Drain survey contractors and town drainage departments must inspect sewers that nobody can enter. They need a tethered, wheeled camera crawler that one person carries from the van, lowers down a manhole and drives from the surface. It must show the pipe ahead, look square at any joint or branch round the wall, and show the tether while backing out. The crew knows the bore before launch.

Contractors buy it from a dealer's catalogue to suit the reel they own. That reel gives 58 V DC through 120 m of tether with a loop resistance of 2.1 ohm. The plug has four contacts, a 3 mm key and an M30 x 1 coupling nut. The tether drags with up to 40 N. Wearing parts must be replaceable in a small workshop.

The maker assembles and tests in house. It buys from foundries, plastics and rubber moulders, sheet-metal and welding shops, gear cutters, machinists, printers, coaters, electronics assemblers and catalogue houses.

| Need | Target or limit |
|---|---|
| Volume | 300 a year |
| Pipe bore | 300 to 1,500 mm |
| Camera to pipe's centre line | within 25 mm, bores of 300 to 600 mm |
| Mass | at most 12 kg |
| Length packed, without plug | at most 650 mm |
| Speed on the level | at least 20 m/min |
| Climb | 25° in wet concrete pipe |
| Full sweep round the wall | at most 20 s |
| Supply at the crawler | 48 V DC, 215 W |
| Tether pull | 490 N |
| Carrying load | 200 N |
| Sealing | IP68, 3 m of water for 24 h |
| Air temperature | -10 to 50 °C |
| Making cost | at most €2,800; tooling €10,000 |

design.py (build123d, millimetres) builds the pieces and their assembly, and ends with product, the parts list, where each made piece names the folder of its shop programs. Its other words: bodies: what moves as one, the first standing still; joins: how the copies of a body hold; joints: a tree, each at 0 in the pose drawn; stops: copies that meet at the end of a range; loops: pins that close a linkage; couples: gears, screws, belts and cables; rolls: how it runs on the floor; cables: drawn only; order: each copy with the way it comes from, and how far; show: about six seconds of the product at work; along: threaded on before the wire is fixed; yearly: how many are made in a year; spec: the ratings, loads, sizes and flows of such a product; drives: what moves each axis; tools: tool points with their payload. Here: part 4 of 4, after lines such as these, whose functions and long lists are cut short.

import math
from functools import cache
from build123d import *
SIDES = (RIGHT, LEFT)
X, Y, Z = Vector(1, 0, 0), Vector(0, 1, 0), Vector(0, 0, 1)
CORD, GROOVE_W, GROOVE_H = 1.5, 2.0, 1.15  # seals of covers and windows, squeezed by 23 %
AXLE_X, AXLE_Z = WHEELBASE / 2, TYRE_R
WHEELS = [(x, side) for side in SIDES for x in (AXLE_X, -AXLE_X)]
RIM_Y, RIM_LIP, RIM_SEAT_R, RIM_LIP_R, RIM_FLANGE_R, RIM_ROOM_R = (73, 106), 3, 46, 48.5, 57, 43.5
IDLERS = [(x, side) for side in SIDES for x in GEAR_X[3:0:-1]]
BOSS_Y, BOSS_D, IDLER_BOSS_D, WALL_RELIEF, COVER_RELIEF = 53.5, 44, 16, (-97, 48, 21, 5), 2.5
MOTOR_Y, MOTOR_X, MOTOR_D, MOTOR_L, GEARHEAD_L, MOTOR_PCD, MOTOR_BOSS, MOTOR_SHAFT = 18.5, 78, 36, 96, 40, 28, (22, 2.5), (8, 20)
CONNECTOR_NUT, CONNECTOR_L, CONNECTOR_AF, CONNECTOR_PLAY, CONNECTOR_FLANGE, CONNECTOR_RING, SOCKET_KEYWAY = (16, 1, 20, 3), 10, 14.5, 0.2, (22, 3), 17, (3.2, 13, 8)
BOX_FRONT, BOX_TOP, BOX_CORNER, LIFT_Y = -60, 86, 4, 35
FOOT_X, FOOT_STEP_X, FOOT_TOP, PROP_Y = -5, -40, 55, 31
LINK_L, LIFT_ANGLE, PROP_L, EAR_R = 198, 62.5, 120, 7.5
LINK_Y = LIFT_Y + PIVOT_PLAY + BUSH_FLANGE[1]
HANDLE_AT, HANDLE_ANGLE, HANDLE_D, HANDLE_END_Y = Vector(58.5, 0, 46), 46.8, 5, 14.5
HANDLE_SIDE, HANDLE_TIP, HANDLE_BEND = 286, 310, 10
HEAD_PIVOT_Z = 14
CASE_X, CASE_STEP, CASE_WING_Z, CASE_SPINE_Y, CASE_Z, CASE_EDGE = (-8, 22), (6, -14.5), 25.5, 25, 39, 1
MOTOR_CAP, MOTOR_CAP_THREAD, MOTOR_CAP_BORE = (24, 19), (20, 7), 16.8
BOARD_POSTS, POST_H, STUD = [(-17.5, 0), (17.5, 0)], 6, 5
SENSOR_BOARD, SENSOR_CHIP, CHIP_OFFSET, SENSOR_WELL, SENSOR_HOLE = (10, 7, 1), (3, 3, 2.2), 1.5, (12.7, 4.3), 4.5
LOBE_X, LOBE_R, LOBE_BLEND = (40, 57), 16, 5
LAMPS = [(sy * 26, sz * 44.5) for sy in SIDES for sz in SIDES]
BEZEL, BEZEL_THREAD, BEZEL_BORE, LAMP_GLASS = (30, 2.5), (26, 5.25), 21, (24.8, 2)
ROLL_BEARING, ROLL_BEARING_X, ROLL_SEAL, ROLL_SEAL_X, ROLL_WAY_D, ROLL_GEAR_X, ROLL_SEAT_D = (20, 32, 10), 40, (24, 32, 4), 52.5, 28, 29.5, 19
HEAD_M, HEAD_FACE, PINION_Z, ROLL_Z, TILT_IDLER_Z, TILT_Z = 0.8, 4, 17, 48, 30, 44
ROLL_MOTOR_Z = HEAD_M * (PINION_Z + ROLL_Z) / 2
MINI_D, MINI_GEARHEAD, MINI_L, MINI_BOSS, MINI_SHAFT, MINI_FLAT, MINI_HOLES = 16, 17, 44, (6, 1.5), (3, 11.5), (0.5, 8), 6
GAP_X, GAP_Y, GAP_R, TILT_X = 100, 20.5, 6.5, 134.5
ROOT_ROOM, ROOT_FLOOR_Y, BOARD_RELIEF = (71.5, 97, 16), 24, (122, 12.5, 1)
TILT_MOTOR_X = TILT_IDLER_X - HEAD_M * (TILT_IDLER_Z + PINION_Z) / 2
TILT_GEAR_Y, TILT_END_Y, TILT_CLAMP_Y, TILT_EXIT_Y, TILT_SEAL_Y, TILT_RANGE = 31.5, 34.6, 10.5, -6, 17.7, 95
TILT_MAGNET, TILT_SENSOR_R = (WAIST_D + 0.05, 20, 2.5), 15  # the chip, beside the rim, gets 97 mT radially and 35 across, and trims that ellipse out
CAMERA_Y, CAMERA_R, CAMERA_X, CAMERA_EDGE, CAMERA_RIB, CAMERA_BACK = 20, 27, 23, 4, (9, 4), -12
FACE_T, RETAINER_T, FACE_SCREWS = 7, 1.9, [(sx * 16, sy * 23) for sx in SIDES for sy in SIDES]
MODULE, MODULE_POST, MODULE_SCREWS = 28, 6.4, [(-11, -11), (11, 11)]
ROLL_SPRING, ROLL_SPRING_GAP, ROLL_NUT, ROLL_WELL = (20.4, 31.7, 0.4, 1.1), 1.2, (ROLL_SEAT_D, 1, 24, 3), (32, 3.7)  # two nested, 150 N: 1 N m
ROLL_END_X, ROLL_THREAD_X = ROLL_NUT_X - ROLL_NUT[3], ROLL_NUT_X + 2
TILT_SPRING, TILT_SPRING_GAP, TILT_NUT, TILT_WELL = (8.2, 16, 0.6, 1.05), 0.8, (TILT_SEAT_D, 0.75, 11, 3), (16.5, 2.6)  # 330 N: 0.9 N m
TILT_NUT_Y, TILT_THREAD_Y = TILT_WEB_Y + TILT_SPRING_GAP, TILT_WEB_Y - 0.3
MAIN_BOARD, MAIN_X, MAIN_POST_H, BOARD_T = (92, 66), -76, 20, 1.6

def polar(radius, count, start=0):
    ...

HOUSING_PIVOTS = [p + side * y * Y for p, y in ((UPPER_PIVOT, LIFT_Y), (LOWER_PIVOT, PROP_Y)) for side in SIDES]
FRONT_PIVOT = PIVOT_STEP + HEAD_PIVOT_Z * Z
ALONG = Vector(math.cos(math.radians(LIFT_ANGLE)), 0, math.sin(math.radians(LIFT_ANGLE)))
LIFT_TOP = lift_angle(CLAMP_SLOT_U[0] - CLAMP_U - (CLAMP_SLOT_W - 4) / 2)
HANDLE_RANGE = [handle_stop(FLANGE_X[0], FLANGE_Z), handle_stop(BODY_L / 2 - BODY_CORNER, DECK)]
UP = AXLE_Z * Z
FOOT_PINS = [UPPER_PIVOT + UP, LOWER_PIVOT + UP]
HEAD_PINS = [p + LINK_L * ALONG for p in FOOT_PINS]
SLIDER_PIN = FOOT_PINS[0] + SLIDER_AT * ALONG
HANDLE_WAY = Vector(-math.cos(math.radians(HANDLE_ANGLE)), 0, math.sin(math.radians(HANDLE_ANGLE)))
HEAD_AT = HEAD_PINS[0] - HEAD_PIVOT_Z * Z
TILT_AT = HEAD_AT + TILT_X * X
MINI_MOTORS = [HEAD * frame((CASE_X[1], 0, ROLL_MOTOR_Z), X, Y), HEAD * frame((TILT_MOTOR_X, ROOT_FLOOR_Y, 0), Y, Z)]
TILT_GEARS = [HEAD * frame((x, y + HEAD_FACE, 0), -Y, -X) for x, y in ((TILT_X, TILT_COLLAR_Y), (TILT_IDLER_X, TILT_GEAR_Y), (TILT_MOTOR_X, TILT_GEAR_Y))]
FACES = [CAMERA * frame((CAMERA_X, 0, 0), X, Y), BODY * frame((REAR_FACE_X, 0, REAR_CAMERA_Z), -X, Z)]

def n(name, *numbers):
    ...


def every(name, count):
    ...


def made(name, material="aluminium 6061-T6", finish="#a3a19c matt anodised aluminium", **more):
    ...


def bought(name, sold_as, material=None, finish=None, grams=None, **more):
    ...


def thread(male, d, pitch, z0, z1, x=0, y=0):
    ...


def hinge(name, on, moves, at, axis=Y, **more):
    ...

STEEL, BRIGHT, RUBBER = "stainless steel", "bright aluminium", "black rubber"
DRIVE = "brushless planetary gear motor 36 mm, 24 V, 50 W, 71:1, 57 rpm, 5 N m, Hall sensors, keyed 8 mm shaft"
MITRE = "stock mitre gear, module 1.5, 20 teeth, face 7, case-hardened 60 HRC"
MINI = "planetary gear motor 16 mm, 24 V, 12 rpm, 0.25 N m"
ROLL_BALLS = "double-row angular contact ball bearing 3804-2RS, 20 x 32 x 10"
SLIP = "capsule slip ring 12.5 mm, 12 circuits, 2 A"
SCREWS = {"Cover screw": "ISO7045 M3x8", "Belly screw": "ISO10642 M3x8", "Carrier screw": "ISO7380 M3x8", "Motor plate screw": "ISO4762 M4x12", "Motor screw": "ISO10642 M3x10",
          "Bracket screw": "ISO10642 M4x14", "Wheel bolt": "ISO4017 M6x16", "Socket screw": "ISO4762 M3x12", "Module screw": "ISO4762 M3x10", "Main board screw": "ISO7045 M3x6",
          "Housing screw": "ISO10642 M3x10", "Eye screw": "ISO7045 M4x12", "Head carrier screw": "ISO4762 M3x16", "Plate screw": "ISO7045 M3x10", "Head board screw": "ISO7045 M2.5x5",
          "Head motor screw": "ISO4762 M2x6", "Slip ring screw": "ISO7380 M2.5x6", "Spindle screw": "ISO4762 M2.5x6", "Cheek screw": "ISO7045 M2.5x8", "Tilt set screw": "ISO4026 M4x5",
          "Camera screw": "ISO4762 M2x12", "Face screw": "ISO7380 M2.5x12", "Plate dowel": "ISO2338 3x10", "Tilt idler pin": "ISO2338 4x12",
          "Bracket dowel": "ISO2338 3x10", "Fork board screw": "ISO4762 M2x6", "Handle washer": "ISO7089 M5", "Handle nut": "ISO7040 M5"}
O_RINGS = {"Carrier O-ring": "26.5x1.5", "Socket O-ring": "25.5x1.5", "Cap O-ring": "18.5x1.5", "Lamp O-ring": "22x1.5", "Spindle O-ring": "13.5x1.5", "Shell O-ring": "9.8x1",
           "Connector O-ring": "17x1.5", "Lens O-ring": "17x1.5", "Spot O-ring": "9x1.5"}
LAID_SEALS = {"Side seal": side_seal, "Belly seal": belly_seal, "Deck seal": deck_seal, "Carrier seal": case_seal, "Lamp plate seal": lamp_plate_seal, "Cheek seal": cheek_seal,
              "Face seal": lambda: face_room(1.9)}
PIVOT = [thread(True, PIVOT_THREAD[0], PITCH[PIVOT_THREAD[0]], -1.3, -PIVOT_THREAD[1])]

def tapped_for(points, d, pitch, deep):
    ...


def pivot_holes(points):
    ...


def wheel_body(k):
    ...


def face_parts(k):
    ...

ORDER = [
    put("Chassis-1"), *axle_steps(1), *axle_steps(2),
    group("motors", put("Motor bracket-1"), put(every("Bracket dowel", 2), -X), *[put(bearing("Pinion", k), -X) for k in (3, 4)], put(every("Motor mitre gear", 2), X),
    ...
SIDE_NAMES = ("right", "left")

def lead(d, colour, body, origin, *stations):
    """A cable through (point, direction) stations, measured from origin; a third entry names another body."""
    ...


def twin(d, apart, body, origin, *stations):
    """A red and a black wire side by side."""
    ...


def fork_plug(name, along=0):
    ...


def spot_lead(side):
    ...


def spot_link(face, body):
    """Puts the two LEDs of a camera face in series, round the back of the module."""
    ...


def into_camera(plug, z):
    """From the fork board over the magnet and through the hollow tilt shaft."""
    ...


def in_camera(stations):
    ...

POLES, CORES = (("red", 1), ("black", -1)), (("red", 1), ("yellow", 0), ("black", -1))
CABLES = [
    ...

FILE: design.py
    *twin(0.7, Z, "fork", HEAD_AT, ((TILT_MOTOR_X, ROOT_FLOOR_Y - MINI_L, 5), -Y), (fork_plug("tilt motor", -7), X), (fork_plug("tilt motor"), X)),
    *[lead(0.5, colour, "fork", HEAD_AT + 0.55 * k * Z, (fork_plug("tilt sensor"), X), (fork_plug("tilt sensor", 4), X), ((TILT_X - 8, -32, TILT_SENSOR_R), X),
           ((TILT_X - SENSOR_BOARD[0] / 2, -31.6, TILT_SENSOR_R), X)) for colour, k in CORES],
    *[lead(d, "grey", "fork", HEAD_AT, *into_camera(plug, z), *in_camera([((x, TILT_EXIT_Y + 1.5, z), X) for x in (5.5, CAMERA_X - MODULE_POST - BOARD_T - 2)]))
      for d, plug, z in ((1.2, "camera data", -0.5), (0.9, "camera supply", 0.6))],
    *[lead(0.8, colour, "fork", HEAD_AT, *into_camera("camera supply", side * 1.5), *in_camera(spot_lead(side))) for colour, side in POLES],
    spot_link(FACES[0], "camera"),
]
WHEEL_NAMES = [f"{side} {end} wheel" for side in SIDE_NAMES for end in ("front", "rear")]
IDLER_NAMES = [f"{side} idler {k}" for side in SIDE_NAMES for k in (1, 2, 3)]

product = {
    "name": "Pipe inspection crawler",
    "yearly": 300,
    "pieces": {
        **made("Chassis"), **made("Side cover"), **made("Belly cover"), **made("Motor bracket"), **made("Motor plate"), **made("Pinion spacer", "stainless steel 303", STEEL),
        **made("Rear housing", threads=pivot_holes(HOUSING_PIVOTS)),
        **made("Axle carrier", finish=BRIGHT), **made("Rim", finish=BRIGHT), **made("Hub cap", finish=BRIGHT), **made("Tyre", "rubber NR", f"{RUBBER}, carbide grit in the tread"),
        **made("Front axle", "stainless steel 420", STEEL), **made("Rear axle", "stainless steel 420", STEEL), **made("Tether socket", "stainless steel 303", STEEL),
        **made("Axle gear", "alloy steel 42CrMo4", "blackened steel"), **made("Idler gear", "alloy steel 42CrMo4", "blackened steel"), **made("Idler pin", "alloy steel 42CrMo4", "bright steel"),
        **made("Upper link", "stainless steel 304", STEEL), **made("Lower link", "stainless steel 304", STEEL), **made("Lift stay", "stainless steel 304", STEEL),
        **made("Slider", threads=pivot_holes([side * PROP_Y * Y for side in SIDES])),
        **made("Pivot screw", "stainless steel 303", STEEL, threads=PIVOT), **made("Long pivot screw", "stainless steel 303", STEEL, threads=PIVOT),
        **made("Handle", "stainless spring steel 301", "polished stainless steel"), **made("Handle eye", "stainless steel 303", STEEL),
        **made("Head carrier", threads=pivot_holes([HEAD_PIVOT_Z * Z + side * LIFT_Y * Y for side in SIDES]) + tapped_for([((CASE_X[0] + 2, 0, ROLL_MOTOR_Z), X)], MOTOR_CAP_THREAD[0], 1, 6)),
        **made("Motor cap", finish="#77746f matt anodised aluminium", threads=[thread(True, MOTOR_CAP_THREAD[0], 1, -GROOVE_W, -MOTOR_CAP_THREAD[1])]), **made("Middle plate"),
        **made("Lamp plate", threads=pivot_holes([FRONT_PIVOT + side * LIFT_Y * Y for side in SIDES]) + tapped_for([((LOBE_X[1], y, z), -X) for y, z in LAMPS], BEZEL_THREAD[0], 1, 6)),
        **made("Lamp bezel", finish=BRIGHT, threads=[thread(True, BEZEL_THREAD[0], 1, -1.6, -BEZEL_THREAD[1])]),
        **made("Roll spindle", "stainless steel 303", STEEL, threads=[thread(True, *ROLL_NUT[:2], ROLL_END_X, ROLL_THREAD_X)]),
        **made("Tilt shaft", "stainless steel 303", STEEL, threads=[thread(True, *TILT_NUT[:2], TILT_NUT_Y + TILT_NUT[3], TILT_THREAD_Y)]),
        **made("Roll gear", "brass C360", "brass"), **made("Tilt gear", "brass C360", "brass"), **made("Tilt idler", "brass C360", "brass"), **made("Motor pinion", "stainless steel 303", STEEL),
        **made("Fork"), **made("Cheek cover"), **made("Camera shell"), **made("Camera face"), **made("Window retainer", "stainless steel 304", STEEL),
        **made("Main board", "FR4", "green"), **made("Head board", "FR4", "green"), **made("Fork board", "FR4", "green"),
        **{name: {"bought": size, "material": "stainless steel 304", "finish": STEEL} for name, size in SCREWS.items()},
        **{name: {"bought": f"ORING {size}", "material": "rubber NBR", "finish": RUBBER} for name, size in O_RINGS.items()},
        **{name: {"bought": f"O-ring NBR 70, bore {outline().face().outer_wire().length / math.pi - CORD:.0f}, cord 1.5, laid in its groove", "material": "rubber NBR", "finish": RUBBER}
           for name, outline in LAID_SEALS.items()},
        # The bearings are the sealed kind with C3 clearance; only their size is named
        **{f"{name} bearing {part} ring": {"bought": f"BEARING {size}"} for name, size in (("Axle", 6901), ("Pinion", 6803), ("Tilt", 6800)) for part in ("inner", "outer")},
        **bought("Roll bearing inner ring", ROLL_BALLS, "bearing steel 100Cr6", "bright steel", 10), **bought("Roll bearing outer ring", ROLL_BALLS, "bearing steel 100Cr6", "bright steel", 15),
        **bought("Axle seal", "rotary shaft seal 15 x 22 x 7, type AS, nbr, stainless spring", "rubber NBR", RUBBER, 3.2),
        **bought("Roll seal", "rotary shaft seal 24 x 32 x 4, nbr, stainless spring", "rubber NBR", RUBBER, 2.6),
        **bought("Tilt seal", "rotary shaft seal 10 x 17 x 3, nbr, stainless spring", "rubber NBR", RUBBER, 0.9),
        **bought("Axle circlip", "shaft circlip DIN 471 12 x 1, groove 11.5 x 1.1", "spring steel", "blackened spring steel", 0.5),
        **bought("Tilt circlip", "shaft circlip DIN 471 9 x 1, groove 8.6 x 1.1", "spring steel", "blackened spring steel", 0.4),
        **bought("Roll circlip", "bore circlip DIN 472 32 x 1.2, groove 33.7 x 1.3", "spring steel", "blackened spring steel", 2.3),
        **bought("Axle key", "parallel key DIN6885 A 4 x 4 x 8, steel C45", "steel C45", "bright steel", 0.9),
        **bought("Motor key", "parallel key DIN6885 A 3 x 3 x 16, steel C45", "steel C45", "bright steel", 1.08),
        **bought("Mitre key", "parallel key DIN6885 A 4 x 4 x 10, steel C45", "steel C45", "bright steel", 1.15),
        **bought("Chassis dowel", "pull-out dowel pin DIN 7979 D, 5 m6 x 16, tapped M3, hardened and ground", "bearing steel 100Cr6", "bright steel", 2.1),
        **bought("Wheel lock washer", "conical spring washer DIN 6796 M6, 6.4 x 14 x 1.5", "stainless spring steel 301", STEEL, 1.4),
        **bought("Roll clutch spring", "bearing disc spring 31.7 x 20.4 x 0.4, free height 1.1, 80 N", "spring steel 51CrV4", "blackened spring steel", 1.4, flexible=True),
        **bought("Tilt clutch spring", "disc spring DIN 2093 B, 16 x 8.2 x 0.6, 410 N", "spring steel 51CrV4", "blackened spring steel", 0.7, flexible=True),
        **bought("Roll clutch nut", "slotted round nut M19x1, 24 wide, 3 thick, brass", "brass", "nickel", 4.1, threads=[thread(False, *ROLL_NUT[:2], 0, ROLL_NUT[3])]),
        **bought("Tilt clutch nut", "slotted round nut M8x0.75, 11 wide, 3 thick, brass", "brass", "nickel", 1.1, threads=[thread(False, *TILT_NUT[:2], 0, TILT_NUT[3])]),
        **bought("Slip ring sleeve", "silicone tube 7.5 x 10.5, 60 Shore A, cut to 5", "silicone", "white rubber", 0.25),
        **bought("Lead bush", "flanged nylon cable bush 5 x 7 x 6.5, flange 9", "PA6", "white plastic", 0.15),
        **bought("Idler bush", "sintered bronze bush 8 x 12 x 8", "sintered bronze SINT-A50, oil-soaked", "bronze", 3.3),
        **bought("Pivot bush", "flanged plain bush 6 x 8 x 4, flange 12, plastic", "filled pa6 with solid lubricant", "dark grey plastic", 0.22),
        **bought("Friction bush", "polyurethane tube 4.76 x 7.94 (3/16 x 5/16 inch), 95 Shore A, cut to 8", "polyurethane rubber", RUBBER, 0.3),
        # The mitre gears are greased for life
        **bought("Axle mitre gear", f"{MITRE}, hub finished to order, bore 12 with keyway", "case-hardening steel 16MnCr5", "blackened steel", 23),
        **bought("Motor mitre gear", f"{MITRE}, long hub ground to order 17 k5, bore 8 with keyway", "case-hardening steel 16MnCr5", "blackened steel", 46),
        **bought("Drive motor", DRIVE, "steel", "steel", 440, threads=[thread(False, 3, 0.5, 0, -7, u, v) for u, v in polar(MOTOR_PCD / 2, 4, 45)]),
        **bought("Drive motor shaft", DRIVE, "steel C45", "steel", 22),
        **bought("Head motor", MINI, "steel", "zinc steel", 36, threads=[thread(False, 2, 0.4, 0, -3.5, side * MINI_HOLES) for side in SIDES]),
        **bought("Head motor shaft", MINI, "steel", "steel", 1),
        **bought("Slip ring body", SLIP, "PC", "black plastic", 7), **bought("Slip ring rotor", SLIP, "PC", "black plastic", 3),
        **bought("Sealing plug", "self-sealing button screw M5 x 5 with O-ring under its head", "stainless steel 304", STEEL, 1.4, threads=[thread(True, 5, 0.8, 0, -5)]),
        **bought("Fill valve", "gas fill and leak test valve M5 with seal and cap", "stainless steel 303", STEEL, 3, threads=[thread(True, 5, 0.8, 0, -6)]),
        **bought("Cable gland", "brass cable gland M12 x 1.5, cable 3 to 6.5 mm, IP68", "brass", "nickel-plated", 15, threads=[thread(True, 12, 1.5, 0, -6)]),
        **bought("Cable potting", "two-part epoxy potting compound, poured", "epoxy resin", "black plastic", 0.5),
        **bought("Tether connector", "sealed bulkhead connector M16 x 1 with two flats, 4 keyed contacts, 60 V 5 A, IP68", "brass, nickel plated", "black plastic", 16,
                 threads=[thread(True, *CONNECTOR_NUT[:2], 0, -CONNECTOR_L)]),
        **bought("Connector nut", "slotted round panel nut M16x1, 20 wide, 3 thick, brass", "brass", "nickel", 2.7, threads=[thread(False, *CONNECTOR_NUT[:2], 0, CONNECTOR_NUT[3])]),
        **bought("Thumb screw", "knurled thumb screw M4 x 10, with collar, head 16 x 9.5", "stainless steel 303", STEEL, 8.6, threads=[thread(True, 4, 0.7, 0, -10)]),
        **bought("Clamp washer", "large washer ISO 7093 M4, 4.3 x 12 x 1", "stainless steel 304", STEEL, 0.8),
        **bought("Main standoff", "male-female hexagon standoff M3 x 20 + 5, 5.5 across flats, brass", "brass", "brass", 4.45,
                 threads=[thread(True, 3, 0.5, -0.75, -STUD), thread(False, 3, 0.5, MAIN_POST_H, MAIN_POST_H - 6)]),
        **bought("Head standoff", "male-female hexagon standoff M2.5 x 6 + 5, 5 across flats, brass", "brass", "brass", 1.1,
                 threads=[thread(True, 2.5, 0.45, -0.7, -STUD), thread(False, 2.5, 0.45, POST_H, 1)]),
        **bought("Power converter", "DC converter module 36-75 V to 24 V, 350 W, 93 % efficient, fused input, current limited", "aluminium", "black paint", 75),
        **bought("Brake resistor", "flat aluminium-housed power resistor 6.8 ohm, 60 W, with leads", "aluminium", "bright aluminium", 15),
        **bought("Line modem", "power-line modem module with 3-port Ethernet switch and serial port, 36 to 60 V, 3 W, passes 10 A", "ABS", "dark grey plastic", 25),
        **bought("Camera module", "network camera module 28 x 28, 1920 x 1080, M12 lens, 9 to 28 V, 1.5 W", "FR4", "black plastic", 14),
        **bought("Flood LED", "LED module 24 V 7 W on a 20 mm metal-core board, with reflector and current regulator", "aluminium", "white", 3),
        **bought("Spot LED", "LED 3 V 3 W on an 8.6 mm metal-core board", "aluminium", "white", 0.4),
        **bought("Lamp glass", "toughened glass disc 24.8 x 2, ground to 0.05", "glass", "clear", 2.4), **bought("Lens glass", "toughened glass disc 20 x 2, ground to 0.05", "glass", "clear", 1.6),
        **bought("Spot glass", "toughened glass disc 12 x 2, ground to 0.05", "glass", "clear", 0.6),
        **bought("Roll magnet", "ring magnet 28 x 24 x 2, magnetised across", "neodymium", "nickel", 2.4),
        **bought("Roll sensor", "linear Hall sensor module, 3.3 V, -88 to 88 mT, analogue output", "FR4", "green", 0.3),
        **bought("Tilt magnet", "ring magnet 20 x 9 x 2.5, magnetised across", "neodymium", "nickel", 4.7),
        **bought("Tilt sensor", "off-axis absolute magnetic angle sensor module, 3.3 V, 20 to 100 mT, with ellipse trim, PWM output", "FR4", "green", 0.3),
    },
    "bodies": {
        "chassis": ["Chassis-1"],
        **{name: wheel_body(k) for k, name in enumerate(WHEEL_NAMES, 1)},
        **{name: n("Idler gear", k) + n("Idler bush", k) for k, name in enumerate(IDLER_NAMES, 1)},
        **{f"{side} motor shaft": n("Drive motor shaft", s) + n("Motor key", s) + n("Motor mitre gear", s) + n("Pinion spacer", s) + n("Pinion bearing inner ring", s, s + 2)
           for s, side in enumerate(SIDE_NAMES, 1)},
        "upper link": ["Upper link-1", *every("Pivot bush", 4)],
        **{f"{side} lower link": n("Lower link", s) + n("Pivot bush", 4 + s, 6 + s) for s, side in enumerate(SIDE_NAMES, 1)},
        **{f"{side} stay": n("Lift stay", s) + n("Pivot bush", 8 + s, 10 + s) for s, side in enumerate(SIDE_NAMES, 1)},
        "slider": ["Slider-1", *n("Long pivot screw", 3, 4), *every("Clamp washer", 2), *every("Thumb screw", 2)],
        "handle": ["Handle-1", *every("Handle washer", 2), *every("Handle nut", 2)],
        "head": [*[f"{name}-1" for name in ("Head carrier", "Motor cap", "Cap O-ring", "Carrier seal", "Middle plate", "Lamp plate", "Lamp plate seal", "Head board", "Head motor",
                                            "Slip ring body", "Roll bearing outer ring", "Roll circlip", "Roll seal")],
                 *[c for name in ("Head carrier screw", "Plate screw", "Lead bush", "Flood LED", "Lamp O-ring", "Lamp glass", "Lamp bezel") for c in every(name, 4)],
                 *[c for name in ("Plate dowel", "Head standoff", "Head board screw", "Head motor screw", "Roll sensor") for c in every(name, 2)],
                 *every("Slip ring screw", 3), *n("Pivot screw", 3, 4, 5, 6), "Cable gland-2", "Sealing plug-3"],
        "roll pinion": ["Head motor shaft-1", "Motor pinion-1"],
        "fork": [*[f"{name}-1" for name in ("Fork", "Roll spindle", "Roll bearing inner ring", "Roll gear", "Roll clutch nut", "Roll magnet", "Slip ring rotor", "Slip ring sleeve",
                                            "Spindle O-ring", "Tilt idler pin", "Tilt sensor", "Fork board")],
                 *[c for name in ("Roll clutch spring", "Fork board screw", "Cheek cover", "Cheek seal", "Tilt bearing outer ring", "Tilt seal") for c in every(name, 2)],
                 *every("Spindle screw", 4), *every("Cheek screw", 12), "Head motor-2", *n("Head motor screw", 3, 4)],
        "tilt pinion": ["Head motor shaft-2", "Motor pinion-2"],
        "tilt idler": ["Tilt idler-1"],
        "camera": [*[f"{name}-1" for name in ("Camera shell", "Tilt shaft", "Tilt gear", "Tilt clutch spring", "Tilt clutch nut", "Tilt circlip", "Tilt magnet", "Tilt set screw")],
                   *every("Tilt bearing inner ring", 2), *every("Shell O-ring", 2), *face_parts(1)],
    },
    "joins": [
        # Seals and bushes are sold oversize for their seats, and are drawn as they sit
        # Each ball bearing is pressed by one ring only; its other ring slides
        *[[f"Pinion bearing inner ring-{k + j}", f"Motor mitre gear-{k}", "press"] for k in (1, 2) for j in (0, 2)],
        *[[f"Axle bearing inner ring-{k + j}", wheel_body(k)[0], "press"] for k in range(1, 5) for j in (0, 4)],
        *[[f"Axle seal-{k + j}", f"Axle carrier-{k}", "press"] for k in range(1, 5) for j in (0, 4)],
        *[[f"Axle circlip-{k}", wheel_body(k)[0], "snap"] for k in range(1, 5)],
        *[[f"Tyre-{k}", f"Rim-{k}", "glue"] for k in range(1, 5)],  # stretched over the lip and bonded
        *[pair for k in range(1, 7) for pair in ([f"Idler bush-{k}", f"Idler gear-{k}", "press"], [f"Idler pin-{k}", "Chassis-1", "press"])],
        *[[f"Pivot bush-{k}", link, "press"] for k, link in enumerate(["Upper link-1"] * 4 + every("Lower link", 2) * 2 + every("Lift stay", 2) * 2, 1)],
        *[pair for k in (1, 2) for pair in ([f"Friction bush-{k}", f"Handle eye-{k}", "press"], [f"Plate dowel-{k}", "Lamp plate-1", "press"],
                                            [f"Motor pinion-{k}", f"Head motor shaft-{k}", "glue"], [f"Tilt seal-{k}", "Fork-1", "press"],
                                            [f"Bracket dowel-{k}", "Motor bracket-1", "press"], [f"Tilt bearing outer ring-{k}", "Fork-1", "press"])],
        *[pair for k in range(1, 5) for pair in ([f"Lead bush-{k}", "Middle plate-1", "press"], [f"Chassis dowel-{k}", "Chassis-1", "press"])],
        *[pair for k in range(1, 5) for pair in ([f"Flood LED-{k}", "Lamp plate-1", "glue"], [f"Spot LED-{k}", f"Camera face-{(k + 1) // 2}", "glue"])],  # thermal adhesive
        ["Roll seal-1", "Lamp plate-1", "press"], ["Roll circlip-1", "Lamp plate-1", "snap"], ["Roll bearing inner ring-1", "Roll spindle-1", "press"],
        ["Roll magnet-1", "Roll clutch nut-1", "glue"], *[[sensor, "Middle plate-1", "glue"] for sensor in every("Roll sensor", 2)], ["Cable potting-1", "Cable gland-1", "glue"],
        ["Slip ring sleeve-1", "Slip ring rotor-1", "press"], ["Slip ring sleeve-1", "Roll spindle-1", "press"],
        ["Tilt circlip-1", "Tilt shaft-1", "snap"], ["Tilt magnet-1", "Tilt shaft-1", "glue"], ["Tilt sensor-1", "Fork-1", "glue"], ["Tilt idler pin-1", "Fork-1", "press"],
        *[[fastener, "Motor bracket-1", "glue"] for fastener in every("Bracket screw", 4)], ["Connector nut-1", "Tether connector-1", "glue"],
        *[[f"Pivot screw-{k}", host, "glue"] for k, host in enumerate(["Rear housing-1"] * 2 + ["Head carrier-1"] * 2 + ["Lamp plate-1"] * 2, 1)],
        *[[f"Long pivot screw-{k}", host, "glue"] for k, host in enumerate(["Rear housing-1"] * 2 + ["Slider-1"] * 2, 1)],
        ["Roll clutch nut-1", "Roll spindle-1", "glue"], ["Tilt clutch nut-1", "Tilt shaft-1", "glue"], ["Tilt set screw-1", "Camera shell-1", "glue"],
    ],
    "joints": [
        *[hinge(name, "chassis", name, (x, side * BOSS_Y, AXLE_Z)) for name, (x, side) in zip(WHEEL_NAMES + IDLER_NAMES, WHEELS + IDLERS)],
        *[hinge(f"{name} motor", "chassis", f"{name} motor shaft", (MOTOR_X, side * MOTOR_Y, AXLE_Z), X) for name, side in zip(SIDE_NAMES, SIDES)],
        # The two thumb screws clamp the slider to the upper link's back
        hinge("lift", "chassis", "upper link", FOOT_PINS[0], -Y, range=[-LIFT_ANGLE, round(LIFT_TOP - LIFT_ANGLE, 2)], holds_by=["Slider-1", "Upper link-1"]),
        hinge("head level", "upper link", "head", HEAD_PINS[0]),
        {"name": "slider", "type": "slide", "on": "upper link", "moves": "slider", "at": list(SLIDER_PIN), "axis": list(ALONG)},
        *[hinge(f"{name} {link}", "chassis", f"{name} {link}", FOOT_PINS[1] + side * y * Y, -Y) for link, y in (("lower link", LINK_Y), ("stay", PROP_Y)) for name, side in zip(SIDE_NAMES, SIDES)],
        hinge("pan", "head", "fork", HEAD_AT + ROLL_BEARING_X * X, X),
        hinge("roll motor", "head", "roll pinion", MINI_MOTORS[0].position, X),
        hinge("tilt", "fork", "camera", TILT_AT, -Y, range=[-TILT_RANGE, TILT_RANGE]),
        hinge("tilt idler", "fork", "tilt idler", TILT_GEARS[1].position, -Y),
        hinge("tilt motor", "fork", "tilt pinion", MINI_MOTORS[1].position, -Y),
        hinge("handle", "chassis", "handle", HANDLE_AT + UP, range=HANDLE_RANGE, holds_by=["Friction bush-1", "Handle-1"]),
    ],
    "loops": [{"between": [f"{name} {link}", other], "at": list(at + side * y * Y), "axis": list(Y)}
              for link, other, at, y in (("lower link", "head", HEAD_PINS[1], LINK_Y), ("stay", "slider", SLIDER_PIN, PROP_Y)) for name, side in zip(SIDE_NAMES, SIDES)],
    "stops": [{"joint": "lift", "at": -LIFT_ANGLE, "between": ["Upper link-1", "Lower link-1"]}, {"joint": "lift", "at": round(LIFT_TOP - LIFT_ANGLE, 2), "between": ["Thumb screw-1", "Upper link-1"]},
              *[{"joint": "handle", "at": at, "between": ["Handle-1", rest]} for at, rest in zip(HANDLE_RANGE, ("Rear housing-1", "Chassis-1"))]],
    "couples": [
        *[{"follows": f"{name} motor", "drive": f"{name} front wheel", "ratio": side, "between": [f"Motor mitre gear-{s}", f"Axle mitre gear-{s}"]}
          for s, (name, side) in enumerate(zip(SIDE_NAMES, SIDES), 1)],
        *[{"follows": train[k + 1][0], "drive": train[k][0], "ratio": -1, "between": [train[k + 1][1], train[k][1]]}
          for s in (0, 1) for train in [[(WHEEL_NAMES[2 * s], f"Axle gear-{2 * s + 1}"), *[(IDLER_NAMES[j], f"Idler gear-{j + 1}") for j in range(3 * s, 3 * s + 3)],
                                         (WHEEL_NAMES[2 * s + 1], f"Axle gear-{2 * s + 2}")]] for k in range(4)],
        {"follows": "roll motor", "drive": "pan", "ratio": -ROLL_Z / PINION_Z, "between": ["Motor pinion-1", "Roll gear-1"]},
        {"follows": "tilt idler", "drive": "tilt", "ratio": -TILT_Z / TILT_IDLER_Z, "between": ["Tilt idler-1", "Tilt gear-1"]},
        {"follows": "tilt motor", "drive": "tilt idler", "ratio": -TILT_IDLER_Z / PINION_Z, "between": ["Motor pinion-2", "Tilt idler-1"]},
    ],
    "drives": [
        *[{"joint": f"{name} front wheel", "by": [f"Drive motor-{s}", f"Drive motor shaft-{s}"], "rated": 4.7, "peak": 8, "speed": 342} for s, name in enumerate(SIDE_NAMES, 1)],
        {"joint": "pan", "by": ["Head motor-1", "Head motor shaft-1"], "rated": 0.65, "peak": 1, "speed": 25},
        {"joint": "tilt", "by": ["Head motor-2", "Head motor shaft-2"], "rated": 0.55, "peak": 0.9, "speed": 27},
    ],
    "tools": [{"on": "Lens glass-1", "at": list(TILT_AT + (CAMERA_X + FACE_T) * X), "payload_kg": 0}],  # it carries only its own camera
    "rolls": {"along": [1, 0, 0], "wheels": [[name, f"Tyre-{k}"] for k, name in enumerate(WHEEL_NAMES, 1)]},
    "order": ORDER,
    # Supply: the reel feeds 58 V into 120 m of tether, two 1 mm2 cores and two contacts a pole (2.1 ohm). Its stop button cuts it, and with it every drive.
    # 48 V: tether connector - line modem (3 W) - power converter; at most 4.4 A at 48.7 V.
    # 24 V: converter (14.6 A, current limited) - main board. Rated 2 x 3 + 1.8 + 0.4 = 8.2 A, and the controller lets the rail draw no more.
    # The drives' peak at full speed would take 2 x 5.1 + 1.8 + 0.4 = 12.4 A, so at peak torque they run slower.
    # From 24 V, by step-down converters: 12 V, 0.5 A for the gates and 3.3 V, 0.5 A on the main board; 3.3 V, 0.3 A on the head board, which takes 30 mA.
    # Drive motors: one three-phase bridge each on the main board, by a phase lead and a Hall lead. By its shunt the controller holds each to 3 A, and to 5.1 A (8 N m) for seconds;
    # the bridge itself trips at 5.4 A and reports faults and heat. Shorted windings brake.
    # When the 24 V rail falls under 18 V, a relay for each motor on the main board shorts all three through its resting contacts; the crawler then only creeps, and the tether holds it or winches it in.
    # Brake resistor: a chopper on the main board, its own leads. It takes up to 3.9 A that the motors feed back, and holds the rail under 26.5 V.
    # Rear camera (24 V, Ethernet) and rear LEDs (0.7 A source): 0.75 A fuse on the main board, rear leads. Tilt of the body and gas pressure in the hull: sensors on the main board.
    # Head: 24 V, 1.8 A behind a 2.5 A fuse, serial line and Ethernet by the orange cable to the head board.
    # In the hull's gland its jacket ends and each core is bared, soldered solid and potted, so that neither gas nor water passes inside it; it is drawn up to both faces of the resin.
    # Leak warning of the head: a humidity and pressure sensor on the head board.
    # Flood LEDs: dimming switch on the head board, lamp leads; the lamp plate is their heat sink, and the head's controller dims them above 60 C.
    # Roll motor: H-bridge there, its own lead. Roll sensors: two analogue inputs there, a three-core lead each. All angle sensors read the shafts, so a slipped clutch loses no position.
    # Through the slip ring and the fork board: tilt motor (second H-bridge), tilt sensor (an input), and behind a 0.5 A fuse front camera (24 V, Ethernet) and spot LEDs (0.7 A source).
    # Each lead ends in the keyed plug of its socket; the orange cable's contacts are clipped into their plugs after it has passed the glands' holes.
    # On each board, sockets that take the same plug have the same pin-out; all others differ in series or number of ways.
    # The orange cable is clamped with 175 free between the glands' tips, which stand 160 apart when the lift is folded.
    # The leads to the belly cover have 100 of slack to let it down, those in the head 50; plugs and slack aren't drawn
    "cables": CABLES,
    "show": [{"light": True, "move": {"roll": 250}, "seconds": 1.4}, {"move": {"tilt": 80}, "seconds": 0.8}, {"move": {"pan": 360}, "seconds": 1.6},
             {"move": {"tilt": 0}, "seconds": 0.5}, {"move": {"lift": -LIFT_ANGLE, "handle": HANDLE_RANGE[0]}, "seconds": 1}, {"move": {"roll": 500}, "seconds": 1.2}],
    "spec": {"grams": 9800, "size": [None, 2 * RIM_Y[1], None], "volts": 48, "watts": 215, "ip": 68,
             "loads": [{"on": "Tether socket-1", "newtons": 490, "way": list(-X)},  # the tether's rated pull
                       {"on": "Handle-1", "newtons": 200, "way": list(HANDLE_WAY), "at": list(HANDLE_AT + UP + (HANDLE_TIP - HANDLE_D / 2) * HANDLE_WAY)}]},  # twice its weight
}
